**Who needs it, and why**
- Builders of finishing lines for printers. Their staff lift reams from pallets to the jogger by hand, all day.
- They need a floor-mounted robot arm with a gripper for stacks of paper.

**What it handles**
- Sheets from 720 × 1,020 to 900 × 1,250 mm, in reams up to 75 mm thick and 80 kg.
- Bundles up to 140 mm thick after a short change-over by hand.
- Sheets must arrive loosened, with air between them. Trapped air must be driven out once the ream is laid down.

**Where it works**
- Piles stand all round the robot, with centres up to 1,900 mm from its axis. The ream's underside lies 250 to 1,000 mm above the floor.
- Jogger tables lean up to 10° in any direction.
- Half a turn with a full load in 5 s.
- Two shifts a day, in paper dust. No oil may reach the sheets.

**Loads and safety**
- Payload 210 kg at the tool face, gripper included.
- The tool face must withstand 4,500 N downward in a hard stop.
- On a stop, or a loss of power or air, the arm holds its place and the ream stays gripped.

**What it must fit**
- Tool face to ISO 9409-1-160-6-M10, so that other grippers fit.
- Concrete floor; all fixings within a 1,100 mm square.
- Total mass up to 1,700 kg.
- The line's control cabinet stands apart and gives a 600 V motor supply, 24 V and a fieldbus. Air is at 6 bar.

**Making it**
- 500 a year.
- The maker is a machine builder with a foundry. It has no hard dies for pressed or moulded shapes, and assembles by hand with one crane.

---

**What the paper asks of the gripper**

I start at the sheets, because they decide the rest. Suction lifts only the top sheet. A fork under a 900 × 1,250 mm ream needs tines some 900 mm long and slots in every jogger, and it keeps the ream flat, so no air gets in. I take the ream by two opposite corners instead and let the middle sag. The sheets then slide on each other and open.

Each clamp has a flat finger, 12 mm thick with a 12° ramp on top, and a jaw above it. A feed slide with 250 mm of stroke pushes the finger into the pile. The clamp then tilts by 35° while the feed goes on. The tilt axes stand 1,910 mm apart clear of the pile and 1,410 mm apart under the sagging ream. Two slides under the gripper's deck set the format. Their carriages run from 290 to 690 mm, which puts the gripped corners 1,010 to 1,665 mm apart; the brief's sheets measure 1,248 to 1,540 mm across their corners. After release, a roller on a guided air cylinder presses the air out.

The jaw opens to 85 mm. For thick bundles the finger changes places with a 12 mm packer under the 60 mm cylinder foot. It then sits 72 mm lower, and the range becomes 72 to 157 mm.

Grip is the tight point. A 63 mm cylinder with a 16 mm rod pulls 1,750 N at 6 bar. It stands 64 mm behind the guide rod and the jaw 75 mm ahead, so friction in the bushes leaves about 1,100 N. Inner sheets slip on two faces: 2 × 0.35 × 1,100 = 770 N for slick paper. An 80 kg ream pulls 80 × 9.81 / 2 / sin 35° = 684 N at each clamp. That is a static margin of 1.13, so heavy reams need gentle motion. A friction grip should hold twice its load, so the jaws need larger cylinders; bore, guide and finger have to be worked out.

**An arm in the middle of the pallets**

A gantry that serves 1,900 mm on all sides spans nearly 4 m, and its legs stand where pallets must pass. A four-axis palletiser can't lean a ream to the jogger. I choose six axes. The shoulder stands 350 mm out and 815 mm above the floor, the link arm is 1,050 mm long and the forearm 1,000 mm. The wrist centre reaches 2,400 mm.

The worst pile has the ream's underside at 1,000 mm. The wrist centre is 760 mm above it, so it lies 945 mm above the shoulder and 1,550 mm out: 1,815 mm away, where the arm spans 2,051 mm. Once lifted, the ream's middle sags 276 mm lower, and the distance grows to 1,973 mm.

**Holding up the arm**

Stretched out, arm and load put an estimated 8,700 Nm on axis 2. A 27 Nm servo through 253:1 at 80% gives 5,400 Nm. A counterbalance must carry the rest. A steel spring rising from 27 to 36 kN over 216 mm would be compressed 860 mm, and the pivots are only 574 mm apart. Gas over oil fits. A 63 mm bore with a 45 mm rod pulls 27 kN at 176 bar and leaves at most 4,300 Nm to the drive. At 260 bar the tube's 4 mm spigot sees 26 × 67 / (2 × 4) = 218 MPa, and S355 yields at 355.

Column and link arm are ductile iron, for stiffness. Above its hub the link arm is a hollow section of 306 × 190 mm with 13 mm walls. In the hard stop, even the shoulder's full 14,700 Nm over about 850 cm³ would give 17 MPa in bending. Arm housing, wrist fork and swivel are A356, because mass there costs torque twice. All are cored sand castings: 500 a year suits patterns, and the brief rules out hard dies. They need draft, even walls and bosses that a cutter can reach. Brackets and panels are laser-cut, and bent where needed; shafts and round covers are turned.

The three wrist motors stand behind the elbow. At the wrist their 31.5 kg would load axis 3 with 309 Nm; here they take about 117 Nm off it. Belts and three nested shafts carry the drive forward.

I take the load's centre 420 mm under the tool face and 130 mm beside its axis. Leaning 10°, that is a lever of 0.24 m about the wrist.

- A1: about 2,000 Nm to accelerate an estimated 2,000 kg·m² at 1 rad/s²; rated 5,500.
- A2: 4,300 Nm; rated 5,400.
- A3: 2,060 N × 1.24 m plus the wrist's weight, about 3,350 Nm; rated 5,100.
- A4 and A5: 500 Nm, and 270 more while slewing; rated 1,450 and 1,200.
- A6: under 100 Nm of gravity; rated 850.

Motors, cycloidal reducers with their own main bearings, linear slides, valves and the rotary union are bought.

**More than a full turn**

To serve every side, axis 1 turns ±185°. A fixed stop can't allow that, so a trailing stop slides ±43° in a milled slot. Each buffer holds 284 cm³ of polyurethane. The 2.5 kJ of a full-speed impact is 8.8 J/cm³, more than the 8 that I count on, so each buffer must be lengthened to at least 2,500 / 8 = 313 cm³, and this is to be tested. The 130 kN at 315 mm radius reaches the floor as 9 kN of shear on each of eight M20 anchors.

Cables twisted through the hollow reducer would have 550 mm for 185°, well over what robot cable likes. I lay them in the base as a U that rolls onto a drum. The price is a tight bend, and the U can be reached only from below.

Air, power and bus reach the gripper in one hose that loops behind the elbow inside a return spring. A hose that turned with axis 6 would be swept by the gripper's rails, so a rotary union takes that turn.

**Building and serving it**

The robot grows upward on trestles: base, reducer, trailing stop, column, link arm, arm housing. The wrist is built and shimmed on a bench and plugs in with its three shafts. Then come belts, counterbalance, cables and guard. The floor plate is anchored first on site, and the robot is bolted on with eight M24.

In service the guard comes off sideways in two halves, the arm's two belts are checked through windows and the wrist's under its left cover, and fork and swivel have their own oil plugs.

**Check against the brief**

- 500 a year: the processes suit it, but two robots a working day under one crane aren't shown; the assembly hours have to be worked out.
- Sheet sizes: met, 1,010 to 1,665 mm across the corners; on the smallest sheets the fingers stand 7.5° off the diagonal.
- 75 mm reams: met, 85 mm. 140 mm bundles: met in size, 157 mm, but above about 45 kg the tilt drives give way by up to 14°. The lowered finger lies 120 mm under their axis, so a bundle of 85 mm pulls at a lever of 120 − 85 / 2 = 78 mm. For 80 kg in the half turn below, they must grow from 30 Nm to at least 815 × 0.078 = 64 Nm. If 20 mm of the largest sheets weighs 26 kg, as in the model, 140 mm of the smallest weighs 119 kg, over the 95 kg left below. Does the buyer's 80 kg hold for bundles too? Two M8 screws hold each finger; the change-over is still to be timed.
- 80 kg ream: the gripper weighs an estimated 115 kg, which leaves 95 kg. Missed in grip on slick paper, 770 N for twice 684, until the jaws have their larger cylinders; then to be tested.
- Loosening and rolling out air: to be tested.
- Reach and full circle: met, with 78 mm in hand when the ream sags over the worst pile. Axis 5 stands at 115° there, where the gripper is about to meet the arm, so the ream must be drawn inward as it rises.
- 10° lean: met for joggers up to 1,300 mm from the axis, where axis 5 needs 113°. Missed farther out on a high table, where a ream that still sags can take it past 115°. Can the buyer keep high joggers within 1,300 mm?
- Half a turn in 5 s: 4.1 s at 1 rad/s, but missed for the heaviest slick ream carried at 1,900 mm. At the end of the run-up, 152 N along its path and 152 N outward make 215 N. That raises the pull to 684 + 215 / (2 × cos 35°) = 815 N, over the 770 N of grip, so the larger cylinders must give 2 × 815 = 1,630 N of grip.
- 210 kg: met on all six axes with the tool face within 10° of level, as paper needs. Turned to face sideways, the same load would put 2,060 N × 0.65 m = 1,340 Nm on axis 5, over its rated 1,200, so it needs a stronger reducer unless the buyer rules such tools out. 4,500 N: met; with the arm stretched and the tool pointing straight out, axis 2 needs about 10,300 of its 13,500 Nm peak.
- Tool face: met, six M10 on a 160 mm circle round a 100 mm recess. Floor fixings: met, 1,000 mm square. Mass: met, about 1,520 kg.
- Holding on a stop: every servo has a brake, and check valves keep the air in the clamps. Axis 2's brake must hold 4,300 / 253 = 17 Nm, which its maker has to confirm. The check valves must sit on the jaw cylinders and tilt drives, not ahead of the moving hoses, or a torn hose drops the ream. Leakage is to be tested.
- Supplies: met, with 600 V motors, 24 V brakes and gripper drives, a fieldbus hub, and cylinders reckoned at 6 bar.
- Two shifts, dust and oil: sealed bearings, gaskets and lip seals are in place; to be tested. The reducers' life must be calculated.

The weak spots are my own trades. The base cables flex as on a 50 mm radius and the tool hose as on 80 mm; both are wear parts. Their life needs a cycle test, and may call for thinner cables; renewing the base cables means lifting the robot off its plate. The controller must bar the fully folded poses, where the wrist meets the link arm before the buffer does. The thick rim of the axis 3 motor's seat may keep a shrinkage void, so first castings must be cut open. The hose's wear ring is held only by its own grip, and needs a clip on each side.

None of these changes is in the model that follows yet. Its release waits until they are drawn, with a longer slot for the trailing stop to keep ±185°, and until the buyer has answered on the joggers, the bundles and sideways tools. The gripper may gain 95 − 80 = 15 kg; whether the larger jaw cylinders and tilt drives keep within that is still to be checked.

design.py (build123d, millimetres) builds the pieces and their assembly, and ends with product, the parts list, where each made piece names the folder of its shop programs. Its other words: bodies: what moves as one, the first standing still; joins: how the copies of a body hold; joints: a tree, each at 0 in the pose drawn; stops: copies that meet at the end of a range; loops: pins that close a linkage; couples: gears, screws, belts and cables; followers: pushed along until they touch; springs: their two ends; order: each copy with the way it comes from, and how far; show: about six seconds of the product at work; stands: false if it is held, hung or bolted down; mounted: what a wall, door or bench holds; pushed: stays until it is moved on; yearly: how many are made in a year; spec: the ratings, loads, sizes and flows of such a product; drives: what moves each axis; tools: tool points with their payload; harnesses: wires and cables with their ends, holds and runs, cut to length; tolerances: datums, sizes and fits that matter, by piece. Part 1 of 6:

FILE: design.py
"""Six-axis floor robot with a gripper that takes reams of paper by two opposite corners.

Each link is drawn in its own frame: x forward, y to the robot's left, z up.
"""

import math
from bisect import bisect
from functools import cache
from itertools import accumulate
from typing import NamedTuple

from build123d import *


# ---------------------------------------------------------------- axes
SHOULDER_X, SHOULDER_Z = 350, 750
LINK_LENGTH = 1050
FOREARM, ELBOW_DROP = 1000, 55
FLANGE_X = 230
POSE = {"A1": 0, "A2": -90, "A3": 110, "A4": 0, "A5": 70, "A6": 5}
LIMITS = {"A1": (-185, 185), "A2": (-146, 0), "A3": (-119, 155), "A4": (-350, 350), "A5": (-125, 125), "A6": (-350, 350)}

# ---------------------------------------------------------------- fits and standard sizes
PLAY = 0.04  # a small spigot is this much under its bore
PRESS = 0.03  # a pressed shaft is this much over its bore
TIGHT = 0.02  # a bought hub's bore is this much under its shaft
K6 = 0.01  # a bearing's ring is this much tight in or on its seat, and a large journal as much again
LEAD_IN = 0.5
G_EIGHTH = 9.73  # ISO 228 pipe thread
PITCH = {3: 0.5, 4: 0.7, 5: 0.8, 6: 1, 8: 1.25, G_EIGHTH: 0.907, 10: 1.5, 12: 1.75, 14: 2, 16: 2, 20: 2.5, 24: 3}
CLEAR = {3: 3.4, 4: 4.5, 5: 5.5, 6: 6.6, 8: 9, 10: 11, 12: 13.5, 16: 17.5, 20: 22, 24: 26}
CAP_HEAD = {3: (5.5, 2.5), 5: (8.5, 4), 6: (10, 5), 8: (13, 6), 10: (16, 8), 12: (18, 10), 16: (24, 14)}  # ISO 4762: head, key
FINE = 1.5  # pitch of the fine threads

# ---------------------------------------------------------------- floor and base
PAD, PAD_T, PAD_AT = 270, 25, 365
PLATE, PLATE_R, PLATE_T, PLATE_HOLE_R = 930, 525, 40, 360
BASE_R, BASE_FLAT, BASE_PAD_Z = 505, 455, 42
BASE_BOLT_R, BASE_BOLT_GAP = 470, 120
TROUGH_Z, PEDESTAL_Z, PEDESTAL_R = 100, 215, 280
TRAY_Z, CEILING_Z, RIM_Z = 10, 84, 128  # the room under the trough, and the rim behind the guard
GUARD_R, GUARD_TOP_R, GUARD_TOP_Z, GUARD_T = 435, 395, 300, 2
TRAIL_R, TRAIL_TRAVEL, TRAIL_WIDE, CRADLE_T = 315, 43, 30, 25  # the trailing stop gives way by 43 degrees, so that axis 1 can exceed one turn
# The cables cross axis 1 untwisted, in a greased U that lies on the tray and rolls between the base's wall and a drum that turns with the column.
# The U is 265 wide between its legs, and winds 139 degrees on or off the drum each way. The drum's radius is 8 diameters of the thickest cable.
LOOP_R, LOOP_ANGLE, LOOP_BEND = 378, 197, 272  # the fixed clamp, and the angle at which the U lies
CORE_R, CORE_ANGLE, CORE_WRAP, CORE_HOLD_Z = 110, 105, 240, 82  # the drum; its clamp is high enough for the cables to leave over their own turn
BOX_X, BOX_DEEP, BOX_WIDE, BOX_HIGH, BOX_Z, BOX_T = -470, 195, 280, 176, 98, 3
BOX_ROUND = 50  # its lower edges
BOX_WALL, BOX_BACK, BOX_RIM, GASKET_T, GASKET_FITTED = 7, 10, 14, 2, 1.6

# ---------------------------------------------------------------- column
DISC_R, DISC_Z, DISC_TOP = 408, 305, 331
COLUMN_FLOOR, COLUMN_WALL = 350, 20
A1_MOTOR_R, A1_MOTOR_ANGLE, A1_MOTOR_Z = 152, 120, 356
A2_SEAT_Y, A2_MOTOR_Y = 10, 95
# x, y0, y1, z0, z1, fullness above and below, widest line
COLUMN_ROWS = [
    (-488, -85, 140, 230, 622, (5, 4), 310),
    (-430, -95, 178, 230, 652, (5, 4), 310),
    (-300, -95, 240, 230, 690, (5, 4), 310),
    (-180, -95, 280, 230, 725, (5, 4), 310),
    (-60, -70, 308, 230, 775, (5, 4), 310),
    (50, -20, 320, 230, 845, (5, 4), 310),
    (150, 18, 320, 230, 915, (4, 3.5), 400),
    (250, 24, 314, 250, 925, (3, 3), 520),
    (350, 26, 305, 360, 920, (3, 2.8), 630),
    (440, 30, 290, 480, 890, (3, 2.8), 700),
    (520, 45, 250, 625, 840, (2.5, 2.5), 740),
]
BARREL_ROWS = [(10, 232, 0), (75, 238, 4), (140, 238, 16), (205, 232, 34), (270, 219, 52), (335, 198, 62)]  # y, radius, bulge
RECESS_ROWS = [(88, 196, 4), (140, 218, 14), (192, 218, 30), (244, 206, 46), (296, 185, 58), (348, 170, 66)]
BULGE_ANGLE, BULGE_SPREAD = 213, 32  # the recess widens round the motor's plugs

# ---------------------------------------------------------------- link arm
LINK_WALL = 13
HUB_R, HUB_Y, HUB_OUT_Y, HUB_FLOOR_Y = 225, -30, -140, -107
HEAD_R, HEAD_Y, HEAD_OUT_Y, HEAD_FLOOR_Y = 172, -155, -338, -222
# z, y0, y1, half width, fullness
LINK_ROWS = [
    (-60, -130, -50, 190, 3),
    (0, -137, -44, 206, 3.2),
    (70, -178, -44, 204, 3.5),
    (150, -262, -56, 184, 3.8),
    (240, -305, -96, 163, 4.2),
    (350, -320, -130, 153, 4.5),
    (600, -329, -156, 144, 4.5),
    (850, -331, -165, 138, 4.5),
    (960, -326, -168, 138, 4),
    (1040, -305, -174, 138, 3),
]

# ---------------------------------------------------------------- arm housing
ARM_WALL, ARM_REAR, ARM_FRONT, ARM_R = 13, -265, 615, 120
A3_SEAT_Y, A3_MOTOR_Y = -120, 114
MOTOR_GAP = 168  # between the wrist motors: belt 624-8M on two pulleys of 36 teeth
MOTOR_PLATE_T, MOTOR_SHIFT = 10, 4  # the outer two slide this far each way, to take their belts and draw them tight
# x, z0, z1, half width, fullness
ARM_ROWS = [
    (-252, -307, 190, 98, 6),
    (-190, -296, 184, 102, 5),
    (-60, -260, 168, 105, 4),
    (100, -216, 134, 110, 3),
    (250, -184, 88, 119, 2.3),
    (400, -177, 67, 121, 2),
    (590, -173, 63, 118, 2),
]
BULKHEAD_X, BULKHEAD_HOLE = -187, 45
FILLER_AT, FILLER_D, FILLER_CAP_D, FILLER_CAP_HIGH = (574, -83), 25, 62, 22  # under this cap the A4 reducer's input is greased

# ---------------------------------------------------------------- wrist
FORK_REAR, FORK_R, CHEEK_R, CHEEK_Y, THROAT_Y, BOSS_Y = -364, 102, 112, 148, 103, 75
# x, half width, half height, fullness
FORK_ROWS = [(-345, 99, 99, 2), (-320, 102, 101, 2), (-280, 120, 102, 2.5), (-235, 141, 102, 3.4), (-190, 144, 103, 4), (-90, 144, 105, 4), (0, 144, 105, 4)]
FORK_WALL = 15
DRUM_Y, A5_SEAT_Y = 80, 98  # the right cheek holds the reducer
PLUG_Y, PLUG_D, PLUG_T = 143, 60, 5  # a plug shuts the left cross shaft's bore, flush with the cheek
SWIVEL_R, SWIVEL_Y, NOSE_R, NOSE_X = 92, 72, 96, 185
MODULE, PINION_TEETH, IDLER_TEETH, WHEEL_TEETH, BACKLASH = 2, 24, 40, 86, 0.1
GEAR_Y, GEAR_WIDE, GEAR_BORE = 114, 18, 15
HUB_SEAT, HUB_WASHER = (GEAR_BORE + TIGHT, GEAR_WIDE - 0.5), (6.6, 22, 2)  # diameter and length; bore, outside and thickness
IDLER_X = -MODULE * (WHEEL_TEETH + IDLER_TEETH) / 2
BEVEL_X = IDLER_X - MODULE * (IDLER_TEETH + PINION_TEETH) / 2
BEVEL_BACK, SHIM = 44, 0.5  # from a bevel gear's apex to its back; the shim behind it is picked to set the mesh
CROSS_BEARINGS_Y = (48, 92)
CHEEK_SEAT_Y = 96
# diameter of the seats, bore, rear end, front end, middles of the keys
A4_SHAFT = (55, 45, -120, 565, (-104, 548))
A5_SHAFT, SEAL_SEAT = (35, 24.2, -158, 758.5, (-142, 738)), (25, 9)
A6_SHAFT = (15, 0, -190, 788, (-177, 775))
BELT_PITCH, BELT_WIDE, PULLEY_TEETH, BELT_X = 8, 20, 36, {"A4": -206, "A5": -230}
WRIST_BELT, WRIST_PULLEYS = (5, 15), (28, 30)  # pitch and width, teeth
TRUNNION_BOLT_R, JOCKEY_ANGLE, JOCKEY_D, THROW = 50, 147, 40, 2  # the jockey's eccentric makes the belt's path 529 to 531 long, where the pulleys alone take 525

# ---------------------------------------------------------------- counterbalance
PIVOT = (-390, 560)  # on the column's tail
CRANK = (-184, -47)  # on the link arm
PIN_FACE_Y, BALANCE_Y = -143, -178
# Oil at 176 bar, rising to 235 (260 on a fast stroke), pulls the rod in with 27 to 36 kN: up to 6,600 Nm against the arm's weight.
BORE, ROD, TUBE_D, TUBE_SPIGOT, STROKE = 63, 45, 75, 71, (-1, 255)  # A2 takes 216 at its limit, and 241 with its buffer half crushed
EYE_R, EYE_T, EYE_LONG = 60, 50, 95
TUBE_X, TUBE_END_X, PORT_X, GLAND_END_X, GLAND_R = 110, 414, 429, 474, 55
ACCUMULATOR_Z = 120

# ---------------------------------------------------------------- gripper: z up from the tool flange
ADAPTER_T, ADAPTER_R = 30, 146
HOSE_TURN, HOSE_RISE = 38, 16  # the tool hose leaves the wrist's nose this far ahead of its left side, and this far off the flange's plane
TORQUE_PIN_Z = 82  # behind the flange
CASE_X, CASE_Y, CASE_HIGH, ROOF_T, DECK_T, POST, PANEL_T = 310, 345, 200, 15, 12, 40, 2
ROOF_Z = -ADAPTER_T - ROOF_T
DECK_Z = ROOF_Z - CASE_HIGH - DECK_T
RAIL_X, RAIL_END, RAIL_START, RAIL_WIDE, RAIL_HIGH = 335, 760, -60, 70, 60
CARRIAGE_AT, CARRIAGE_TRAVEL = 620, (290, 690)
DIAGONAL = math.degrees(math.atan2(RAIL_X, CARRIAGE_AT))
TILT = 35  # the tilt drives swing from one of their end stops to the other
CLAMP_OFFSET, FINGER_Z, REAM = 130, -48, 20
JAW_STROKE, JAW_LIFT = 90, 65  # the jaw lifts this far off the ream, and meets the finger with 5 of its stroke left
FEED_STROKE = 250  # the tilt axes stand 1,410 apart under the sagging ream, 1,600 under the flat one and 1,910 clear of it
ROLLER_TRAVEL = (-20, 180)  # downward; it rolls with 10 of its stroke left, and the level clamps then stand 12 above the sheets
FREE_CORNER, PAPER_GAP = (-420, 720), 30
GAUGE_PITCH, GAUGE_Z, LATCH_X, LATCH_Z = 90, -190, 138, -83


# ================================================================ features
def facing(axis, x=0, y=0, z=0):
    """The plane through a point that looks along an axis such as "-Y"."""
    normal = [(axis[1] == a) * (1 if axis[0] == "+" else -1) for a in "XYZ"]
    return Plane((x, y, z), x_dir=(0, 0, 1) if axis[1] == "X" else (1, 0, 0), z_dir=normal)


def spigot_r(r):
    """The radius of a spigot that slides into a milled bore of radius r."""
    return round(0.9996 * r - PLAY, 2)


def polar(r, angle):
    return (r * math.cos(math.radians(angle)), r * math.sin(math.radians(angle)))


def ring(r, count, start=0):
    return [polar(r, start + 360 * k / count) for k in range(count)]


def grid(dx, dy, x=0, y=0):
    """The corners of a rectangle, or the ends of a line."""
    return sorted({(x + i * dx / 2, y + j * dy / 2) for i in (-1, 1) for j in (-1, 1)})


def swung(points, angle):
    c, s = polar(1, angle)
    return [(x * c - y * s, x * s + y * c) for x, y in points]


def outline(points):
    """A face through corners (u, v) or (u, v, radius)."""
    area = sum(a[0] * b[1] - a[1] * b[0] for a, b in zip(points, [*points[1:], points[0]]))
    face = Face(Wire.make_polygon([p[:2] for p in points[:: 1 if area > 0 else -1]]))
    for u, v, radius in (p for p in points if len(p) == 3):
        face = face.fillet_2d(radius, [face.vertices().sort_by_distance((u, v, 0))[0]])
    return face


def broken(points, size=LEAD_IN):
    """A half section with its square outside corners chamfered."""
    corners = [Vector(*p) for p in points]
    trios = list(zip(corners[-1:] + corners, corners, corners[1:] + corners[:1]))
    sense, out = math.copysign(1, sum(b.cross(c).Z for _, b, c in trios)), []
    for a, b, c in trios:
        back, on = (a - b).normalized(), (c - b).normalized()
        outside = sense * on.cross(back).Z > 0.99 and b.X > 0 and min((a - b).length, (c - b).length) > 2 * size
        out += [b + back * size, b + on * size] if outside else [b]
    return [(p.X, p.Y) for p in out]


def band(r0, r1, z0, z1):
    return [(r0, z0), (r1, z0), (r1, z1), (r0, z1)]


def spin(points, plane=Plane.XY, mode=Mode.ADD):
    """Revolves a half section (r, z) about the plane's normal."""
    return revolve(plane * (Plane.XZ * outline(points)), Axis(plane.origin, plane.z_dir), mode=mode)


def prism(points, plane, z0, z1, mode=Mode.ADD):
    """Extrudes an outline between two heights over a plane."""
    return extrude(plane.offset(z0) * outline(points), z1 - z0, dir=plane.z_dir, mode=mode)


def oblong(x0, x1, y0, y1, radius=0):
    return [(*p, radius) if radius else p for p in band(x0, x1, y0, y1)]


def turned(points, plane=Plane.XY):
    with BuildPart() as piece:
        spin(points, plane)
    return piece.part


class Holes(NamedTuple):
    """Like holes that go into a face. kind: drill, tap, tap through, ream, or spot (flat bottom)."""

    face: Plane
    spots: list
    d: float
    depth: float
    kind: str = "drill"
    above: float = 0  # metal that stands over the face
    fine: bool = False

    @property
    def pitch(self):
        return FINE if self.fine else PITCH[self.d]

    @property
    def pilot(self):
        """Diameter and depth of the drilled hole."""
        if "tap" in self.kind:
            return round(self.d - self.pitch + 0.01, 1), self.depth + 3 * self.pitch * (self.kind == "tap")
        return self.d - (0.15 if self.d <= 13 else 0.25) * (self.kind == "ream"), self.depth

    def places(self, lift=0):
        return [self.face.location * Pos(u, v, lift) for u, v in self.spots]


def drill(*patterns):
    for holes in patterns:
        d, depth = holes.pilot
        section = [(0, holes.above), (holes.d / 2, holes.above), (holes.d / 2, -holes.depth), (d / 2, -holes.depth), (d / 2, -depth)]
        tip = depth + 0.3 * d * (holes.kind != "spot")
        hole = turned([*dict.fromkeys(section), (0, -tip)])
        add([place * hole for place in holes.places()], mode=Mode.SUBTRACT)


class Seat(NamedTuple):
    """A machined round face and the bores (radius, depth) in it; groove: a circlip's (radius, depth, width)."""

    face: Plane
    r: float
    bores: tuple = ()
    through: bool = False
    groove: tuple = ()
    lead: float = LEAD_IN


def machine(*seats):
    for seat in seats:
        section, top = [(0, 0)], 0
        for r, depth in seat.bores:
            section += [(r + seat.lead, 0), (r, -seat.lead), (r, -depth)] if seat.lead and not top else [(r, -top), (r, -depth)]
            top = depth
        if seat.bores:
            spin([*section, (0, -top)], seat.face, Mode.SUBTRACT)
        if seat.groove:
            r, depth, wide = seat.groove
            spin(band(0, r, -depth, wide - depth), seat.face, Mode.SUBTRACT)


def boss(seat, height, flare=0.1):
    """The cast boss under a seat."""
    spin([(0, 0), (seat.r, 0), (seat.r + flare * height, -height), (0, -height)], seat.face)


def keyway(d, wide, z0, z1, turn=0):
    """DIN 6885 keyway in a hub, at an angle from +x."""
    prism(swung(oblong(0, d / 2 + KEY_TOP[wide] + 0.3, -wide / 2, wide / 2), turn), Plane.XY, z0, z1, Mode.SUBTRACT)


def end_thread(face, d=6):
    """The thread in a shaft's end. A stud in it draws the hub on, so that no bearing takes that force; a screw then keeps the hub."""
    return Holes(face, [(0, 0)], d, 2 * d + 4, "tap")


def key_outline(wide, long):
    with BuildSketch() as sketch:
        SlotOverall(long, wide)
    return sketch.sketch.face()


def keyseat(d, wide, z):
    """DIN 6885 keyseat in a shaft, toward +x."""
    extrude(facing("+X", d / 2 + KEY_TOP[wide] - wide, 0, z) * key_outline(wide, KEY_LONG[wide]), wide, mode=Mode.SUBTRACT)


KEY_TOP, KEY_LONG = {5: 2, 6: 2.5, 8: 3, 10: 3}, {5: 14, 6: 20}


# ================================================================ sculpted bodies
def section(x, y0, y1, z0, z1, n, mid):
    """The outline across x. n: 2 is an ellipse, 6 nearly square. Both halves lean in from mid by the draft."""
    y, half, edges = (y0 + y1) / 2, (y1 - y0) / 2, []
    for high, power in zip((z1 - mid, z0 - mid), n):
        lean = math.tan(math.radians(1.5)) * abs(high)
        turns = [k * math.pi / 200 for k in range(201)]
        rise = [math.sin(t) ** (2 / power) if 0 < k < 200 else 0 for k, t in enumerate(turns)]
        across = [math.copysign(abs(math.cos(t)) ** (2 / power), math.cos(t)) for t in turns]
        fine = [complex(y + (half - lean * r) * a, mid + high * r) for a, r in zip(across, rise)]
        run = [0, *accumulate(abs(b - a) for a, b in zip(fine, fine[1:]))]
        spots = [(bisect(run, s := run[-1] * k / 12) - 1, s) for k in range(1, 12)]
        points = [fine[0], *(fine[i] + (fine[i + 1] - fine[i]) * (s - run[i]) / (run[i + 1] - run[i]) for i, s in spots), fine[-1]]
        ways = [Vector(0, -lean, way * high).normalized() * (run[-1] / 12) for way in (1, -1)]
        edges.append(Edge.make_spline([Vector(x, p.real, p.imag) for p in points], ways, parameters=list(range(13)), scale=False))
    return Wire(edges)


def evened(rows, count=22):
    """Rows at even steps, on curves that pass through the given ones and never overshoot them."""
    steps = [b[0] - a[0] for a, b in zip(rows, rows[1:])]
    rates = [[(v - u) / h for u, v in zip(a, b)] for a, b, h in zip(rows, rows[1:], steps)]
    slopes = [rates[0], *([2 * p * q / (p + q) if p * q > 0 else 0 for p, q in zip(a, b)] for a, b in zip(rates, rates[1:])), rates[-1]]
    for i in range(count):
        s, k = i * sum(steps) / (count - 1), 0
        while k < len(steps) - 1 and s > steps[k]:
            s, k = s - steps[k], k + 1
        t, h = s / steps[k], steps[k]
        weights = ((1 + 2 * t) * (1 - t) ** 2, t * t * (3 - 2 * t), t * (1 - t) ** 2 * h, t * t * (t - 1) * h)
        yield [sum(w * v for w, v in zip(weights, column)) for column in zip(rows[k], rows[k + 1], slopes[k], slopes[k + 1])]


def lofted(rows, wall=0, at=Plane.XY):
    """A smooth solid through rows (x, y0, y1, z0, z1, (n above, n below), mid); with a wall, the room inside it."""
    flat = []
    for k, row in enumerate(rows):
        a, b = rows[max(k - 1, 0)], rows[min(k + 1, len(rows) - 1)]
        sides = [row[i] + wall * math.hypot(1, (b[i] - a[i]) / (b[0] - a[0])) * (1 if i % 2 else -1) for i in range(1, 5)]
        flat.append((row[0], *sides, *row[5], row[6]))
    return Solid.make_loft([at * section(*r[:5], r[5:7], r[7]) for r in evened(flat)])


# ================================================================ sheet metal
BRACKET_T = 6
BRACKET_BEND = 2.5 * BRACKET_T


class Flange(NamedTuple):
    """A bend at the edge a to b of a sheet (metal on the left), up (1) or down (-1). Holes: (along, out, d)."""

    a: tuple
    b: tuple
    long: float
    way: int = 1
    holes: tuple = ()
    angle: float = 90
    rolled: float = 0  # its inner radius, if it is rolled

    @property
    def plane(self):
        """x runs outward from the edge and y along it."""
        along = Vector(*self.b) - Vector(*self.a)
        return Plane(self.a, x_dir=(along.Y, -along.X, 0), z_dir=(0, 0, 1))

    @property
    def face(self):
        wide = math.dist(self.a, self.b)
        return pierced([(0, 0), (self.long, 0, 4), (self.long, wide, 4), (0, wide)], [(out, along, d) for along, out, d in self.holes])


class Sheet(NamedTuple):
    """A blank on z = 0 with cut holes (x, y, d), windows, flanges, and holes that are drilled afterwards."""

    t: float
    edge: list
    holes: list = ()
    windows: list = ()
    flanges: list = ()
    drilled: list = ()

    @property
    def radius(self):
        return 1.5 * self.t


def pierced(edge, holes=(), windows=()):
    inner = [Wire.make_circle(d / 2, Plane((x, y, 0))) for x, y, d in holes] + [outline(w).outer_wire() for w in windows]
    return Face(outline(edge).outer_wire(), inner)


def sized(spots, d):
    return [(x, y, d) for x, y in spots]


def folded(sheet):
    t = sheet.t
    with BuildPart() as piece:
        extrude(pierced(sheet.edge, sheet.holes, sheet.windows), t, dir=(0, 0, 1))
        for flange in sheet.flanges:
            plane, r = flange.plane, flange.rolled or sheet.radius
            hinge = Axis(plane.origin + Vector(0, 0, t + r if flange.way > 0 else -r), plane.y_dir * -flange.way)
            revolve(plane * (Plane.YZ * outline(band(0, math.dist(flange.a, flange.b), 0, t))), hinge, flange.angle)
            up, back = polar(1, flange.angle * flange.way)
            extrude((plane * flange.face).rotate(hinge, flange.angle), t, dir=plane.z_dir * up - plane.x_dir * back)
        drill(*sheet.drilled)
    return piece.part


# ================================================================ standard parts
def hexagon(across):
    return ring(across / math.sqrt(3), 6)


def make_screw(d, length):
    """ISO 4762 socket cap screw."""
    head, key = CAP_HEAD[d]
    with BuildPart() as screw:
        spin([(0, -length), (d / 2 - 0.6, -length), (d / 2, 0.6 - length), (d / 2, 0), (head / 2, 0), (head / 2, 0.9 * d), (head / 2 - 0.1 * d, d), (0, d)])
        prism(hexagon(key), Plane.XY, 0.45 * d, d, Mode.SUBTRACT)
    return screw.part


def make_bolt(d, length):
    """ISO 4017 hexagon bolt."""
    across, high = {6: (10, 4), 24: (36, 15)}[d]
    with BuildPart() as bolt:
        spin([(0, -length), (d / 2 - 0.6, -length), (d / 2, 0.6 - length), (d / 2, 0), (0, 0)])
        prism(hexagon(across), Plane.XY, 0, high)
    return bolt.part


def make_set_screw(d, length):
    """ISO 4026."""
    with BuildPart() as screw:
        spin([(0, -length), (d / 2 - 0.6, -length), (d / 2, 0.6 - length), (d / 2, 0), (0, 0)])
        prism(hexagon(d / 2), Plane.XY, -0.39 * length, 0, Mode.SUBTRACT)
    return screw.part


def make_nut(d, across, high):
    with BuildPart() as nut:
        extrude(pierced(hexagon(across), [(0, 0, d)]), high, dir=(0, 0, 1))
    return nut.part


CLINCH = {5: (6.4, 8.7, 2)}  # hole, body, height


def make_clinch_nut(d):
    hole, body, high = CLINCH[d]
    return turned([(d / 2, -0.9), (hole / 2, -0.9), (hole / 2, 0), (body / 2, 0), (body / 2, high), (d / 2, high)])


def make_clinch_stud(d, length):
    return turned([(0, 0), (d / 2, 0), (d / 2, length - 0.6), (d / 2 - 0.6, length), (0, length)])


def make_bung(hole, long):
    """Hollow rubber plug; the hole squeezes its wall by a fifth."""
    r, wall = hole / 2, min(hole / 4, 3)
    return turned([(0, 0), (r + wall / 5, 0), (r + wall / 5, 2 - long), (r - 0.3, -long), (r - 0.8 * wall, -long), (r - 0.8 * wall, -3), (0, -3)])


def make_grommet(window, t):
    """It grips the rim of a window in a sheet t thick."""
    with BuildPart() as grommet:
        for out, z, high, mode in ((0, 0, t, Mode.ADD), (4, -2, 2, Mode.ADD), (4, t, 2, Mode.ADD), (-2, -2, t + 4, Mode.SUBTRACT)):
            extrude(Pos(0, 0, z) * Face(window.offset_2d(out) if out else window), high, dir=(0, 0, 1), mode=mode)
    return grommet.part


def make_ring(bore, outside, wide):
    return turned(band(bore / 2, outside / 2, 0, wide))


def make_dowel(d, length):
    return turned(broken(band(0, d / 2, 0, length), min(d / 10, 1)))


def make_key(wide):
    with BuildPart() as key:
        extrude(key_outline(wide, KEY_LONG[wide]), wide)
    return key.part


BEARINGS = {"6004": (20, 42, 12), "6202": (15, 35, 11), "6304": (20, 52, 15), "6802": (15, 24, 5), "6902": (15, 28, 7), "6806": (30, 42, 7), "6807": (35, 47, 7),
            "6010": (50, 80, 16), "6910": (50, 72, 12), "6912": (60, 85, 13), "6914": (70, 100, 16), "22210": (50, 90, 28)}
CIRCLIPS = {42: (44.5, 1.75), 72: (75, 2.5), 80: (83.5, 2.5), 90: (93.5, 3), 100: (103.5, 3)}  # DIN 472: groove, thickness


def make_race(kind, outer):
    """The inner ring of a bearing with its raceway, or its outer ring with the shields."""
    bore, outside, wide = BEARINGS[kind]
    land, ball = bore / 2 + 0.17 * (outside - bore), 0.14 * (outside - bore)
    with BuildPart() as race:
        spin(band(land + 0.05, (outside + K6) / 2, 0, wide) if outer else band((bore - K6) / 2, land, 0, wide))
        with Locations((0, 0, wide / 2)):
            Torus((bore + outside) / 4, ball + 0.02 * (not outer), mode=Mode.ADD if outer else Mode.SUBTRACT)
    return race.part


def make_circlip(bore):
    """DIN 472, as it sits in its groove."""
    groove, t = CIRCLIPS[bore]
    with BuildPart() as clip:
        spin(band(bore / 2 - 3, groove / 2, 0, t))
        prism(oblong(0, groove, -bore / 8, bore / 8), Plane.XY, 0, t, Mode.SUBTRACT)
    return clip.part


def make_lip_seal(bore, outside, wide):
    r, rim = bore / 2, outside / 2
    return turned([(r, 0), (rim, 0), (rim, wide), (rim - 1.2, wide), (rim - 1.2, 2), (r + 1.2, 2), (r + 1.2, wide), (r, wide)])


CUP_WALL, CUP_HIGH, CUP_GROOVE = 5, 7, 8


def make_u_cup(bore, wall=CUP_WALL, high=CUP_HIGH):
    """Its lips open toward +z, and stand out by a quarter of its wall until it is fitted."""
    section = [(0.05, 0), (0.95, 0), (0.95, 0.4), (1.12, 0.82), (0.88, 1), (0.7, 1), (0.5, 0.55), (0.3, 1), (0.12, 1), (-0.12, 0.82), (0.05, 0.4)]
    return turned([(bore / 2 + u * wall, v * high) for u, v in section])


def make_o_ring(bore, cord):
    with BuildPart() as seal:
        Torus((bore + cord) / 2, cord / 2)
    return seal.part


STUD_LONG, BONDED_T = 12, 1.5  # DIN 3852 screwed ends and their bonded seals


def make_screw_plug():
    """DIN 908 M14 x 1.5, set in thread sealant."""
    with BuildPart() as plug:
        spin([(0, -STUD_LONG), (7, -STUD_LONG), (7, 0), (9.5, 0), (9.5, 3), (0, 3)])
        prism(hexagon(6), Plane.XY, -3, 3, Mode.SUBTRACT)
    return plug.part


def make_wrist_buffer():
    return turned([(0, -9), (3, -9), (3, 0), (11, 0), (11, 4, 3), (0, 4)])


def make_anchor():
    """Resin anchor M20 with its washer and nut."""
    # Its rod goes on 170 into the concrete
    with BuildPart() as anchor:
        spin(broken(band(0, 10, -PAD_T, 26), 1))
        spin(band(0, 18.5, 0, 3))
        prism(hexagon(30), Plane.XY, 3, 21)
    return anchor.part


def make_pressure_gauge():
    """Gauge on a filling valve with an M14 x 1.5 stud."""
    with BuildPart() as gauge:
        spin([(0, -STUD_LONG), (7, -STUD_LONG), (7, 18), (20, 18, 2), (20, 40, 1), (18, 40), (18, 38), (0, 38)])
        prism(hexagon(22), Plane.XY, 0, 12)
    return gauge.part


HOSE_D, TOOL_HOSE_D, THIN_HOSE_D, SUPPLY_HOSE_D, TRUNK_D = 58, 51, 46, 40, 44  # outside of the hoses and of the bundle through axis 1
HOLDER_HALF, GUIDE_HALF, COLLAR_T = 21, 36, 4
GUIDE_D = 60  # the tool hose slides in this bore
COIL_R, COIL_WIRE, COIL_TURNS, COIL_CLOSED, COIL_FREE = 41, 5, 54, 6.5, 2200


def holder_holes(bore):
    return grid(24, 0, 0, bore / 2 + 19)


def holder_rise(bore):
    """From the foot's underside to the hose's middle; a guide keeps the spring off its rail."""
    return bore / 2 + (15 if bore == GUIDE_D else 10)


def make_holder(bore, collar=False, half=HOLDER_HALF):
    """Hinged hose holder on a side foot; the hose runs along x. A collar seats the return spring."""
    r, axis, seat = bore / 2, facing("+X", 0, 0, holder_rise(bore)), -half - COLLAR_T
    waist, mouth = 0.6 * half, r + (half - 12) / 4
    with BuildPart() as holder:
        spin([(0, -half), (r + 9, -half), (r + 9, -waist), (r + 6, -waist), (r + 6, waist), (r + 9, waist), (r + 9, half), (0, half)], axis)
        prism(oblong(-HOLDER_HALF, HOLDER_HALF, -10, r + 29, 4), Plane.XY, 0, 10)
        if collar:
            spin(band(0, COIL_R + COIL_WIRE / 2, seat, -half), axis)
            spin(band(0, COIL_R - COIL_WIRE / 2 - 0.4, seat - 8, seat), axis)
        spin([(0, seat - 8), (mouth, seat - 8), (r, -12), (r, 12), (mouth, half), (0, half)], axis, Mode.SUBTRACT)
        drill(Holes(facing("+Z", z=10), holder_holes(bore), CLEAR[6], 10))
    return holder.part


def biarc(start, leaving, end, arriving):
    """Two arcs that join two points smoothly, with the given directions there."""
    chord, both = end - start, leaving + arriving
    along, across = chord.dot(both), 4 - both.dot(both)
    leg = (math.sqrt(along**2 + across * chord.dot(chord)) - along) / across
    first = Edge.make_tangent_arc(start, leaving, (start + end + (leaving - arriving) * leg) / 2)
    return [first, Edge.make_tangent_arc(first @ 1, first % 1, end)]


def make_hose_spring(loop):
    """The coil round the tool hose, as it lies on the loop between two collars; its end turns are closed."""
    end, stations = COIL_WIRE / 2 + 0.05, []
    pitch = (loop.length - 2 * end - 2 * COIL_CLOSED) / (COIL_TURNS - 2)
    for k in range(2 * COIL_TURNS + 1):
        open_turns = min(max(k / 2 - 1, 0), COIL_TURNS - 2)
        share = (end + COIL_CLOSED * (k / 2 - open_turns) + pitch * open_turns) / loop.length
        along, rise = loop % share, pitch if 0 < open_turns < COIL_TURNS - 2 else COIL_CLOSED
        spoke = along.cross(Vector(0, (-1) ** k, 0)).normalized() * COIL_R
        stations.append((loop @ share + spoke, (along.cross(spoke) * math.tau + along * rise).normalized()))
    path = Wire([arc for a, b in zip(stations, stations[1:]) for arc in biarc(*a, *b)])
    with BuildPart() as spring:
        sweep(Plane(stations[0][0], z_dir=stations[0][1]) * Face(Wire.make_circle(COIL_WIRE / 2)), path)
    return spring.part


def make_wear_ring():
    """Rubber ring that is drawn over the hose and grips its ribs where it touches the wrist."""
    bore, rim = TOOL_HOSE_D / 2 - 0.5, TOOL_HOSE_D / 2 + 10
    return turned([(bore, -22), (rim, -22, 6), (rim, 22, 6), (bore, 22)])


# ================================================================ zero marks
# The probe pushes a cartridge's feeler onto a notched pin of the next link. The axis is at its mark where the feeler sinks deepest:
# A2 at -90 degrees, A3 and A5 at 90, the others at 0.
EAR_T, FEELER_LONG, NOTCH_GAP = 15, 18, 19.5  # from the cartridge's seat: through its holder, to the feeler's tip at rest, to the pin
NOTCH_PIN_D, NOTCH_DEEP, NOTCH_PINS = 10, 2, {"Short": 14, "Medium": 28, "Long": 48}
GAUGE_REACH, GAUGE_BOLTS, GAUGE_PINS = 72, grid(0, 18), grid(0, 20, 15)  # two dowels locate a holder on its milled pad
GAUGE_PAD_EDGE = oblong(-10, 24, -18, 18, 5)
GAUGE_HOLDER = Sheet(EAR_T, [(-10, -17, 4), (GAUGE_REACH + 15, -17, 12), (GAUGE_REACH + 15, 17, 12), (-10, 17, 4)],
                     drilled=[Holes(facing("+Z", z=EAR_T), GAUGE_BOLTS, CLEAR[6], EAR_T), Holes(facing("+Z", z=EAR_T), [(GAUGE_REACH, 0)], 12, EAR_T, "tap through"),
                              Holes(facing("+Z", z=EAR_T), GAUGE_PINS, 6, EAR_T, "ream")])


def cartridge_hole(seat):
    return Holes(seat, [(0, 0)], 12, EAR_T + 1, "tap through")


def notch_hole(seat, size):
    """The hole for the pin that faces a cartridge's seat; the notch runs along the seat's x."""
    return Holes(seat.offset(-NOTCH_GAP), [(0, 0)], NOTCH_PIN_D, NOTCH_PINS[size], "ream")


def make_cartridge():
    """Capped gauge cartridge, on which the zeroing probe is set."""
    with BuildPart() as cartridge:
        spin([(0, -FEELER_LONG), (2, 3 - FEELER_LONG), (2, -12), (6, -12), (6, 0), (10, 0), (10, 20, 2), (0, 20)])
        prism(hexagon(24), Plane.XY, 0, 7)
    return cartridge.part


def make_notch_pin(size):
    with BuildPart() as pin:
        spin(broken(band(0, (NOTCH_PIN_D + PRESS) / 2, -NOTCH_PINS[size], 0)))
        prism([(0, -NOTCH_DEEP), (NOTCH_DEEP + 1, 1), (-NOTCH_DEEP - 1, 1)], Plane.YZ, -NOTCH_PIN_D, NOTCH_PIN_D, Mode.SUBTRACT)
    return pin.part


# ================================================================ end stops
class Stop(NamedTuple):
    """A cast lug with a buffer on each flank: a sector about its plane's normal, from radius r0 to r1 and from height z0 to z1."""

    plane: Plane
    angle: float
    half: float
    r0: float
    r1: float
    z0: float
    z1: float
    long: float  # of a buffer
    back: float = 0  # the flanks lie this far behind the sector's rays

    def sector(self, r0, r1, flare=0):
        corners = ((r0, -1, flare), (r1, -1, 0), (r1, 1, 0), (r0, 1, flare))
        return [p for r, hand, more in corners for p in swung([(r, -hand * self.back)], self.angle + hand * (self.half + more))]

    @property
    def bolts(self):
        return grid((self.r1 - self.r0) / 2, 0)

    def flank(self, hand):
        """The tapped holes under one buffer."""
        foot = Rot(0, 0, self.angle + hand * self.half) * Pos((self.r0 + self.r1) / 2, -hand * self.back, (self.z0 + self.z1) / 2) * Rot(-90 * hand, 0, 0)
        return Holes(Plane(self.plane.location * foot), self.bolts, 8, 16, "tap")

    def striker(self, hand, travel, *points):
        """Points (outward, behind the face) of the lug that meets a buffer squarely, just beyond a travel in degrees."""
        return swung([(r, hand * (self.long - self.back + behind)) for r, behind in points], self.angle + hand * (self.half + abs(travel) + OVERRUN))


OVERRUN, BUFFER_FOOT = 1.5, 6
STOPS = {
    "A1": Stop(Plane.XY, 0, 26.5, TRAIL_R - 45, TRAIL_R + 45, 277, 311, 110, back=110),  # its buffers push along the trailing stop's circle
    "A2": Stop(facing("-Y", SHOULDER_X, 0, SHOULDER_Z), 225, 6, 230, 310, -8, 52, 66),
    "A3": Stop(facing("-Y"), 18, 10, 182, 242, 124, 158, 60),
}


def make_buffer(stop):
    """A polyurethane block, bonded to its steel foot."""
    wide, high, top = stop.r1 - stop.r0, stop.z1 - stop.z0, facing("+Z", z=stop.long)
    with BuildPart() as buffer:
        prism(oblong(-wide / 2, wide / 2, -high / 2, high / 2, 5), Plane.XY, 0, stop.long)
        drill(Holes(top, stop.bolts, CLEAR[8], stop.long), Holes(top, stop.bolts, 14, stop.long - BUFFER_FOOT, "spot"))
    return buffer.part


# ================================================================ servo motors, as sold
class Motor(NamedTuple):
    """The flange lies on z = 0 and the shaft points along +z."""

    side: float
    spigot: float
    circle: float
    screw: int
    flange: float
    shaft: float
    stub: float
    key: int
    long: float

    @property
    def bolts(self):
        return ring(self.circle / 2, 4, 45)

    @property
    def room(self):
        return 0.4 * self.side

    @property
    def sockets(self):
        """Feet of the power and the resolver socket."""
        return [(self.side / 2 - 3, 20, 90 - self.long), (self.side / 2 - 3, -20, 56 - self.long)]


LARGE = Motor(192, 180, 215, 12, 16, 32, 58, 10, 260)
SMALL = Motor(126, 110, 130, 8, 12, 24, 70, 8, 225)
SOCKET_HIGH, SOCKET_LONG = 20, 26
ROTOR_THREAD = end_thread(facing("+Z", z=LARGE.stub), 12)  # DIN 332 DR M12


def make_motor_housing(m):
    half, back = m.side / 2 - 3, 38 - m.long
    with BuildPart() as housing:
        prism(oblong(-half, half, -half, half), Plane.XY, back, -m.flange)
        with BuildSketch(Plane.XY.offset(-m.flange)):
            with GridLocations(2 * half, 2 * half, 2, 2):
                Circle(round(half * math.sqrt(2) - m.circle / 2) + m.screw)
        extrude(amount=-m.long, mode=Mode.SUBTRACT)
        with BuildSketch(*[Plane.XY.offset(z) for z in (-45, back + 72)]):
            Rectangle(m.side, m.side)
            Rectangle(2 * half - 3, 2 * half - 3, mode=Mode.SUBTRACT)
        extrude(amount=2, mode=Mode.SUBTRACT)
        prism(oblong(-m.side / 2, m.side / 2, -m.side / 2, m.side / 2, 2 * m.screw), Plane.XY, -m.flange, 0)
        prism([(*p, 8) for p in ring(0.96 * half, 8, 22.5)], Plane.XY, 6 - m.long, back)
        chamfer(housing.faces().sort_by(Axis.Z)[0].edges(), 5)
        spin(broken(band(0, 0.13 * m.side, -m.long, 8 - m.long), 2))
        spin(broken(band(0, spigot_r(m.spigot / 2), -2, 3.5)))
        nose, seat = m.shaft / 2 + 3.5, m.shaft / 2 + 16
        spin([(0, 4), (nose, 4), (nose, -6), (seat, -6), (seat, -22), (m.room, -22), (m.room, back + 16), (seat, back + 16), (seat, 14 - m.long), (0, 14 - m.long)], mode=Mode.SUBTRACT)
        drill(Holes(Plane.XY, m.bolts, CLEAR[m.screw], m.flange))
    return housing.part


def make_motor_stator(m):
    """Slotted stack with its end windings."""
    bore, back = 0.6 * m.room + 1, 112 - m.long
    with BuildPart() as stator:
        spin(band(bore, m.room, back, -40))
        with BuildSketch(Plane.XY.offset(-40)):
            with PolarLocations(bore, 12):
                Rectangle(8, 4)
        extrude(amount=back + 40, mode=Mode.SUBTRACT)
        spin(oblong(bore + 5, m.room - 4, back - 15, -25, 4))
    return stator.part


def make_motor_rotor(m):
    """Keyed shaft with magnets, brake disc and the resolver's rotor."""
    r, journal, z = m.shaft / 2, m.shaft / 2 + 3, -m.long
    with BuildPart() as rotor:
        spin(broken([(0, m.stub), (r, m.stub), (r, 4), (journal, 4), (journal, z + 38), (12, z + 38), (12, z + 17), (0, z + 17)]))
        spin(band(0, journal + 3, z + 54.05, -22.05))
        spin(band(0, 0.6 * m.room, z + 112, -40))
        spin(band(0, 0.75 * m.room, z + 85, z + 91))
        extrude(facing("+X", r - 2, 0, m.stub / 2 + 4) * key_outline(m.key, m.stub - 14), KEY_TOP[m.key] + 2)
        if m is LARGE:
            drill(ROTOR_THREAD)
    return rotor.part


def make_motor_brake(m):
    """Spring-applied brake: magnet body and pressure plate round the rotor's disc."""
    r, rim, z = m.shaft / 2 + 8, 0.75 * m.room + 1, -m.long
    return turned([(r, z + 54), (rim + 6, z + 54), (rim + 6, z + 95), (r, z + 95), (r, z + 91.3), (rim, z + 91.3), (rim, z + 84.7), (r, z + 84.7)])


def make_motor_resolver(m):
    return turned(band(12.5, m.shaft / 2 + 16, 16 - m.long, 36 - m.long))


def make_motor_bearing(m):
    return make_ring(m.shaft + 6.06, m.shaft + 32, 16)


def make_motor_socket():
    """Angled M23 socket that swivels on its foot; its mouth looks along +x."""
    with BuildPart() as socket:
        spin([(0, 0), (14, 0), (14, SOCKET_HIGH + 14, 6), (0, SOCKET_HIGH + 14)])
        spin(band(0, 11.5, 0, SOCKET_LONG), facing("+X", z=SOCKET_HIGH))
    return socket.part


# ================================================================ cycloidal reducers, as sold
class Reducer(NamedTuple):
    """The case's flange seats on z = 0 and the output looks along +z."""

    ratio: float
    kg: float
    r: float
    back: float
    front: float
    flange_r: float
    flange: float  # its far side
    case_screw: int
    case_bolts: list
    grip: float  # of the case's screws
    out_r: float
    out_z: float
    out_screw: int
    out_bolts: list
    out_grip: float  # of screws that pass through the carrier; 0 where it is tapped
    input_r: float
    pin_at: tuple  # the dowel that clocks the output

    @property
    def pin(self):
        return (16, 40) if self.out_screw == 16 else (10, 24)

    def pin_hole(self, face, hand=1):
        return Holes(face, [(self.pin_at[0], hand * self.pin_at[1])], self.pin[0], self.pin[1] / 2 + 1, "ream")


# By friction alone the outputs' screws pass 42 kNm (A1), 5.2 (A4), 4.1 (A5) and 2.9 (A6), and those of the A5 case 5.8.
A1_BOLTS = ring(165, 18, A1_MOTOR_ANGLE)[1:]  # the input gear takes the first place
A5_BOLTS = [polar(54, post + 20 * (k - 2.5)) for post in (90, 270) for k in range(6)]
REDUCERS = {
    "A1": Reducer(256.85, 128, 225, -50, 80, 272, 35, 16, ring(249, 16), 35, 200, 97, 16, A1_BOLTS, 100, 23, polar(165, 290)),
    "A2": Reducer(252.91, 92, 175, -45, 68, 222, 35, 12, ring(198, 18, 10), 22, 150, 80, 16, ring(120, 12, 15), 0, 23, (120, 0)),
    "A3": Reducer(236.36, 50, 135, -40, 58, 175, 30, 12, ring(155, 16, -4.5), 17, 115, 70, 16, ring(88, 9), 0, 23, (-88, 0)),
    "A4": Reducer(219, 17, 100, -60, 18, 120, 18, 8, ring(110.5, 16, 11.25), 18, 88, 26, 10, ring(68, 12, 15), 70, 36, (68, 0)),
    "A5": Reducer(59, 12, 80, -12, 59, 98, -12, 8, ring(89, 16, 11.25), 7, 66, 66, 10, A5_BOLTS, 60, 12, (-54, 0)),
    "A6": Reducer(121, 11, 78, -62, 15, 96, 15, 6, ring(87, 18), 8, 70, 22, 8, ring(61, 12, 15), 0, 12, (-61, 0)),
}
A1_INPUT, A1_HOLLOW = polar(A1_MOTOR_R, A1_MOTOR_ANGLE), 55
A1_PINS = [polar(249, 180 + hand * 33.75) for hand in (1, -1)]  # through the stop's cradle and the case's flange into the base
CORE_FEET = grid(0, 26, CORE_R - 38, 25)
CORE_THREADS = Holes(Plane(Rot(0, 0, CORE_ANGLE) * facing("-Z", z=REDUCERS["A1"].back).location), CORE_FEET, 8, 18, "spot")  # for the cable drum
# The input gears that sit on a motor: z of its flange, z of the gear's tip, length of the draw screw
MOTOR_GEARS = {"A1": (A1_MOTOR_Z - PEDESTAL_Z, 40, 45), "A2": (A2_SEAT_Y - A2_MOTOR_Y, REDUCERS["A2"].front, 100), "A3": (A3_SEAT_Y - A3_MOTOR_Y, REDUCERS["A3"].front, 100)}
DRAW_DEPTH, PILOT_Z = 22, REDUCERS["A3"].front - 8  # how far that screw enters the motor's shaft; where the long gear of A3 runs in its pilot bearing
A5_INPUT_THREAD = end_thread(facing("-Z", z=A5_SEAT_Y - GEAR_Y - HUB_SEAT[1]))


def races(g):
    """Inner and outer radius, width and the two heights of a reducer's angular-contact bearings."""
    wide = round((g.front - g.back) / 6)
    return round(0.81 * g.r), round(0.93 * g.r), wide, (g.back + 6, g.front - 9 - wide)


def make_reducer_case(g):
    inner, outer, wide, (low, high) = races(g)
    heads = facing("+Z", z=g.flange) if g.flange > 0 else facing("-Z", z=g.flange)
    with BuildPart() as case:
        spin(broken(band(outer, spigot_r(g.r), g.back, g.front)))
        spin(broken(band(outer + 1, g.flange_r, 0, g.flange)))
        spin(band(inner + 1, outer, low + wide, high))
        drill(Holes(heads, g.case_bolts, CLEAR[g.case_screw], abs(g.flange), "spot"))
        if g.grip < abs(g.flange):
            drill(Holes(heads, g.case_bolts, CAP_HEAD[g.case_screw][0] + 1.5, abs(g.flange) - g.grip, "spot"))
        if g is REDUCERS["A1"]:
            drill(Holes(heads, A1_PINS, 20.5, g.flange, "spot"))  # the spigot sets the case, and the cradle's pins only pass it
        if g is REDUCERS["A6"]:  # its screw heads lie in open notches
            with BuildSketch(heads):
                with PolarLocations(g.flange_r, len(g.case_bolts)):
                    Rectangle(16, CAP_HEAD[g.case_screw][0])
            extrude(amount=g.grip - g.flange, mode=Mode.SUBTRACT)
    return case.part


def output_holes(g):
    return Holes(facing("+Z", z=g.out_z), g.out_bolts, g.out_screw, 1.75 * g.out_screw, "spot")

def make_reducer_output(g):
    inner, outer, wide, (low, high) = races(g)
    lip, neck, rim = outer - 4, inner - 0.03, spigot_r(g.out_r)
    hollow = g is REDUCERS["A1"]
    bore = A1_HOLLOW if hollow else g.input_r + 0.04
    with BuildPart() as output:
        spin([(bore, g.back), (lip, g.back), (lip, low - 0.03), (neck, low - 0.03), (neck, high + wide + 0.03), (lip, high + wide + 0.03), (lip, g.front + 1),
              (rim, g.front + 1), (rim, g.out_z - 1), (rim - 1, g.out_z), (bore, g.out_z)])
        if hollow:
            drill(Holes(facing("+Z", z=g.out_z), [A1_INPUT], 2 * g.input_r + 0.08, g.out_z - MOTOR_GEARS["A1"][1] + 2, "spot"), CORE_THREADS)
        elif g is REDUCERS["A3"]:
            seat = BEARINGS["6806"][1] / 2
            spin([(bore, PILOT_Z - 1), (seat + LEAD_IN, PILOT_Z - 1), (seat, PILOT_Z), (seat, g.out_z), (bore, g.out_z)])
        elif g is not REDUCERS["A2"]:
            spin(band(0, g.input_r + 3.1, input_collar(g) - 0.05, input_collar(g) + 8.05), mode=Mode.SUBTRACT)
        if g.out_grip:
            rear, spots = facing("-Z", z=g.back), [(x, -y) for x, y in g.out_bolts]
            drill(Holes(rear, spots, CLEAR[g.out_screw], g.out_z - g.back), Holes(rear, spots, CAP_HEAD[g.out_screw][0] + 1, g.out_z - g.back - g.out_grip, "spot"))
        else:
            drill(output_holes(g))
        drill(g.pin_hole(facing("+Z", z=g.out_z)))
    return output.part


def input_collar(g):
    return g.front - 24


def draw_screw_seat(axis):
    """The face in a motor's input gear that the draw screw's head bears on."""
    flange, tip, length = MOTOR_GEARS[axis]
    return facing("+Z" if tip > flange else "-Z", z=flange).offset(LARGE.stub + length - DRAW_DEPTH)


def make_motor_gear(axis):
    """The input gear of a main axis. It is tight on the motor's keyed shaft, and a screw draws it against the shaft's end."""
    (flange, tip, _), r, seat = MOTOR_GEARS[axis], REDUCERS[axis].input_r, draw_screw_seat(axis)
    mouth, floor = (flange + z * seat.z_dir.Z for z in (8, LARGE.stub))
    bore, hole, room, journal = (LARGE.shaft - TIGHT) / 2, CLEAR[12] / 2, CAP_HEAD[12][0] / 2 + 1, BEARINGS["6806"][0] / 2
    nose = [(r, PILOT_Z - 3), (journal + 1.5, PILOT_Z - 3), (journal + 1.5, PILOT_Z), (journal, PILOT_Z), (journal, tip)] if axis == "A3" else [(r, tip)]
    with BuildPart() as gear:
        spin(broken([(bore, mouth), (r, mouth), *nose, (room, tip), (room, seat.origin.Z), (hole, seat.origin.Z), (hole, floor), (bore, floor)]))
        keyway(LARGE.shaft, LARGE.key, *sorted((mouth, floor)))
    return gear.part


def make_reducer_input(axis):
    """The input of a wrist reducer: a sleeve for a tube's keyed end, or a keyed stub for a gear."""
    g = REDUCERS[axis]
    r = g.input_r
    with BuildPart() as gear:
        spin(band(0, r + 3, input_collar(g), input_collar(g) + 8))
        if axis == "A4":
            floor = A4_SHAFT[3] - ARM_FRONT
            spin(broken(band(0, r, floor - 35, g.front)))
            spin([(0, floor - 35), (A4_SHAFT[0] / 2 + 0.02, floor - 35), (A4_SHAFT[0] / 2 + 0.02, floor), (0, floor)], mode=Mode.SUBTRACT)
            spin(band(0, BEARINGS["6807"][1] / 2, floor, g.front), mode=Mode.SUBTRACT)
            spin(band(0, BEARINGS["6807"][1] / 2 + 1, floor + 14, g.front), mode=Mode.SUBTRACT)
            keyway(A4_SHAFT[0], 6, floor - 35, floor)
        elif axis == "A5":
            back, stub, end = A5_SEAT_Y - GEAR_Y, HUB_SEAT[0] / 2, A5_INPUT_THREAD.face.origin.Z
            spin(broken([(0, end), (stub, end), (stub, back), (r, back), (r, g.front), (0, g.front)]))
            keyseat(GEAR_BORE, 5, back - GEAR_WIDE / 2)
            drill(A5_INPUT_THREAD)
        else:
            back, stub = BEVEL_BACK - NOSE_X, (GEAR_BORE + PRESS) / 2
            spin(broken([(0, back - GEAR_WIDE), (stub, back - GEAR_WIDE), (stub, back + SHIM), (10, back + SHIM), (10, back + 17), (r, back + 17), (r, g.front), (0, g.front)]))
            keyseat(GEAR_BORE, 5, back - GEAR_WIDE / 2)
    return gear.part


def make_reducer_bearing(g):
    inner, outer, wide, _ = races(g)
    return make_ring(2 * inner, 2 * outer, wide)


def make_reducer_seal(g):
    outer = races(g)[1]
    return make_lip_seal(2 * outer - 8.9, 2 * outer, 7)


# ================================================================ floor plate and base
CORNERS = (45, 135, 225, 315)
BASE_BOLTS = [p for a in CORNERS for p in swung(grid(0, BASE_BOLT_GAP, BASE_BOLT_R), a)]
BASE_PINS = ring(BASE_BOLT_R, 2, 45)
ANCHORS = [(90, -30), (-30, 90)]
FLOOR_PAD = Sheet(PAD_T, oblong(-PAD / 2, PAD / 2, -PAD / 2, PAD / 2, 25), drilled=[Holes(facing("+Z", z=PAD_T), ANCHORS, CLEAR[20], PAD_T)])
PLATE_HOLES = [Holes(facing("+Z", z=PLATE_T), BASE_BOLTS, 24, PLATE_T, "tap through"), Holes(facing("+Z", z=PLATE_T), BASE_PINS, 20, 25, "ream")]


def make_floor_pad():
    return folded(FLOOR_PAD)


def make_floor_plate():
    with BuildPart() as plate:
        with BuildSketch():
            Circle(PLATE_R)
            Rectangle(PLATE, PLATE, mode=Mode.INTERSECT)
            Circle(PLATE_HOLE_R, mode=Mode.SUBTRACT)
        extrude(amount=PLATE_T)
        drill(*PLATE_HOLES)
    return plate.part


GUARD_LEAN = math.degrees(math.atan2(GUARD_R - GUARD_TOP_R, GUARD_TOP_Z - TROUGH_Z))
GUARD_FOOT_Z, GUARD_SEAM, GUARD_HOLE = TROUGH_Z + 4, 0.15, 7  # each half ends so many degrees short of the seams, in front and behind
GUARD_PADS, GUARD_PAD_HALF, GUARD_PAD_ROOT = [22.5 + 45 * k for k in range(8)], 2.5, 4  # the guard lies only on milled pads: degrees, and their root radius
STRAP_T, STRAP_R, STRAP_HALF, STRAP_LONG, STRAP_ROWS = 4, 400, 3.5, 164, (215, 265)


def guard_r(z, inset=0):
    """The radius of the guard's outside, or of a cone inside it."""
    return GUARD_R - (z - TROUGH_Z) * math.tan(math.radians(GUARD_LEAN)) - inset / math.cos(math.radians(GUARD_LEAN))


def guard_face(angle, z):
    """On the guard's outside; x runs down its slope."""
    return Plane(Rot(0, 0, angle) * Pos(guard_r(z), 0, z) * Rot(0, 90 - GUARD_LEAN, 0))


GUARD_SCREWS = [guard_face(a, RIM_Z - 12) for a in GUARD_PADS]
SEAM_SCREWS = [guard_face(a, z) for a in (2, 178) for z in STRAP_ROWS]
TRAY_LUGS = range(30, 360, 60)
LOOP_HOLDER = Rot(0, 0, LOOP_ANGLE) * Pos(LOOP_R, 0, CEILING_Z) * Rot(0, 0, 90) * Rot(0, 180, 0)
ENTRY_Z = 50
BOX_BOLTS = grid(44, 200, ENTRY_Z)
BOX_WINDOW = oblong(16, 84, -80, 80, 15)
BASE_SEAT = Seat(facing("+Z", z=PEDESTAL_Z), PEDESTAL_R, ((REDUCERS["A1"].r, 46),), True)
BASE_HOLES = {
    "drains": Holes(facing("+Z", z=TROUGH_Z), ring(350, 8, 22.5), 6.6, 18),
    "bolts": Holes(facing("-Z"), BASE_BOLTS, CLEAR[24], BASE_PAD_Z, "spot"),
    "bolt seats": Holes(facing("+Z", z=BASE_PAD_Z), BASE_BOLTS, 48, 2, "spot"),
    "pin": Holes(facing("-Z"), [(x, -y) for x, y in BASE_PINS[:1]], 20, 27, "ream"),
    "reducer": Holes(BASE_SEAT.face, REDUCERS["A1"].case_bolts, 16, 29, "tap"),
    "reducer's pins": Holes(BASE_SEAT.face, A1_PINS, 20, 23, "ream"),
    "tray": Holes(facing("-Z", z=TRAY_Z), [polar(415, a) for a in TRAY_LUGS], 6, 16, "tap"),
    "holder": Holes(Plane(LOOP_HOLDER), holder_holes(TRUNK_D), 6, TROUGH_Z - CEILING_Z, "tap through"),
    "box": Holes(facing("-X", BOX_X), BOX_BOLTS, 8, 16, "tap"),
    "earth": Holes(facing("-X", BOX_X), [(ENTRY_Z, 100)], 6, 13, "tap"),
    **{f"guard {k}": Holes(face.offset(-GUARD_T), [(0, 0)], 6, 22, "tap through") for k, face in enumerate(GUARD_SCREWS, 1)},
}
TRAY_R, TRAY_T, TRAY_HOLES = 423, 3, [*sized(BASE_HOLES["tray"].spots, CLEAR[6]), (0, 0, 12)]  # it drains in the middle
# The drum's x is the height above the base's underside, and its z points to the axis.
CORE_TOP = PEDESTAL_Z + REDUCERS["A1"].back - BRACKET_BEND
CORE_HOLDER = Pos(CORE_HOLD_Z, -75) * Rot(0, 0, -90) * Rot(0, 180, 0)
CABLE_DRUM = Sheet(
    BRACKET_T,
    [(TRAY_Z + 5, -100, 20), (CORE_TOP, -100, 10), (CORE_TOP, 0), (TRAY_Z + 5, 0)],
    flanges=[Flange((CORE_TOP, -50), (CORE_TOP, 0), 36, 1, [(50 - y, CORE_R - BRACKET_BEND - x, CLEAR[8]) for x, y in CORE_FEET]),
             Flange((CORE_HOLD_Z, 0), (TRAY_Z + 5, 0), 8, angle=CORE_WRAP, rolled=CORE_R - BRACKET_T)],
    drilled=[Holes(Plane(CORE_HOLDER), holder_holes(TRUNK_D), 6, BRACKET_T, "tap through")],
)


def guard_pads(stock=0):
    foot, top = guard_r(TROUGH_Z, GUARD_T) + stock, guard_r(RIM_Z, GUARD_T) + stock
    section = Plane.XZ * outline([(418, TROUGH_Z - 5), (foot + 5, TROUGH_Z - 5), (foot + 5, TROUGH_Z), (foot, TROUGH_Z, GUARD_PAD_ROOT), (top, RIM_Z), (418, RIM_Z)])
    with BuildPart() as pads:
        for angle in GUARD_PADS:
            revolve(Rot(0, 0, angle - GUARD_PAD_HALF) * section, Axis.Z, 2 * GUARD_PAD_HALF)
    return pads.part


@cache
def base_outside():
    rib = [Plane.YZ.offset(r) * outline([(-9, CEILING_Z), (9, CEILING_Z), (6, top, 3), (-6, top, 3)]) for r, top in ((PEDESTAL_R - 5, PEDESTAL_Z - 15), (415, RIM_Z - 12))]
    with BuildPart() as base:
        spin([(0, 0), (BASE_R, 0), (BASE_R - 2, 44, 6), (452, TROUGH_Z, 12), *[(guard_r(z, GUARD_T + 4), z) for z in (TROUGH_Z, RIM_Z)], (410, RIM_Z, 3),
              (407, TROUGH_Z, 6), (PEDESTAL_R + 6, TROUGH_Z, 15), (PEDESTAL_R, PEDESTAL_Z), (0, PEDESTAL_Z)])
        add(guard_pads())
        for angle in range(0, 360, 45):
            loft([Rot(0, 0, angle) * end for end in rib], ruled=True)
        for angle in CORNERS:
            prism([(BASE_FLAT, 0), (BASE_R + 5, 0), (BASE_R + 5, 110), (BASE_FLAT - 4, 110)], Plane.XZ.rotated((0, 0, angle - 45)), -250, 250, Mode.SUBTRACT)
            prism([(441, BASE_PAD_Z, 4), (BASE_R + 5, BASE_PAD_Z), (BASE_R + 5, 110), (438, 110)], Plane.XZ.rotated((0, 0, angle)), -250, 250, Mode.SUBTRACT)
        prism([(0, -132), (0, 132), (96, 128, 8), (96, -128, 8)], facing("-X", BOX_X), -32, 0)
    return base.part


@cache
def base_rooms():
    with BuildPart() as room:
        spin([(0, -10), (432, -10), (405, CEILING_Z, 20), (PEDESTAL_R - 16, CEILING_Z, 20), (PEDESTAL_R - 20, 170, 12), (0, 170)])
        for angle in TRAY_LUGS:
            prism(oblong(406, 445, -14, 14, 13), Plane.XY.rotated((0, 0, angle)), TRAY_Z, TROUGH_Z, Mode.SUBTRACT)
        prism(BOX_WINDOW, facing("-X", BOX_X), -110, 10)
    return [room.part]


def base_slot():
    """The floor plate's second pin stands in a slot, which takes up the error in the pins' distance."""
    return Pos(*BASE_PINS[1]) * SlotOverall(24, 20 + PLAY, rotation=45, mode=Mode.PRIVATE).face()


def make_base():
    slot = extrude(base_slot(), BASE_HOLES["pin"].depth, (0, 0, 1))
    with BuildPart() as base:
        add(base_outside())
        add(base_rooms(), mode=Mode.SUBTRACT)
        machine(BASE_SEAT)
        drill(*BASE_HOLES.values())
        add(slot, mode=Mode.SUBTRACT)
    return base.part


def make_cable_tray():
    """It shuts the base from below and carries the loop of cables."""
    with BuildPart() as tray:
        with BuildSketch():
            Circle(TRAY_R)
            for x, y, d in TRAY_HOLES:
                with Locations((x, y)):
                    Circle(d / 2, mode=Mode.SUBTRACT)
        extrude(amount=TRAY_T)
    return tray.part
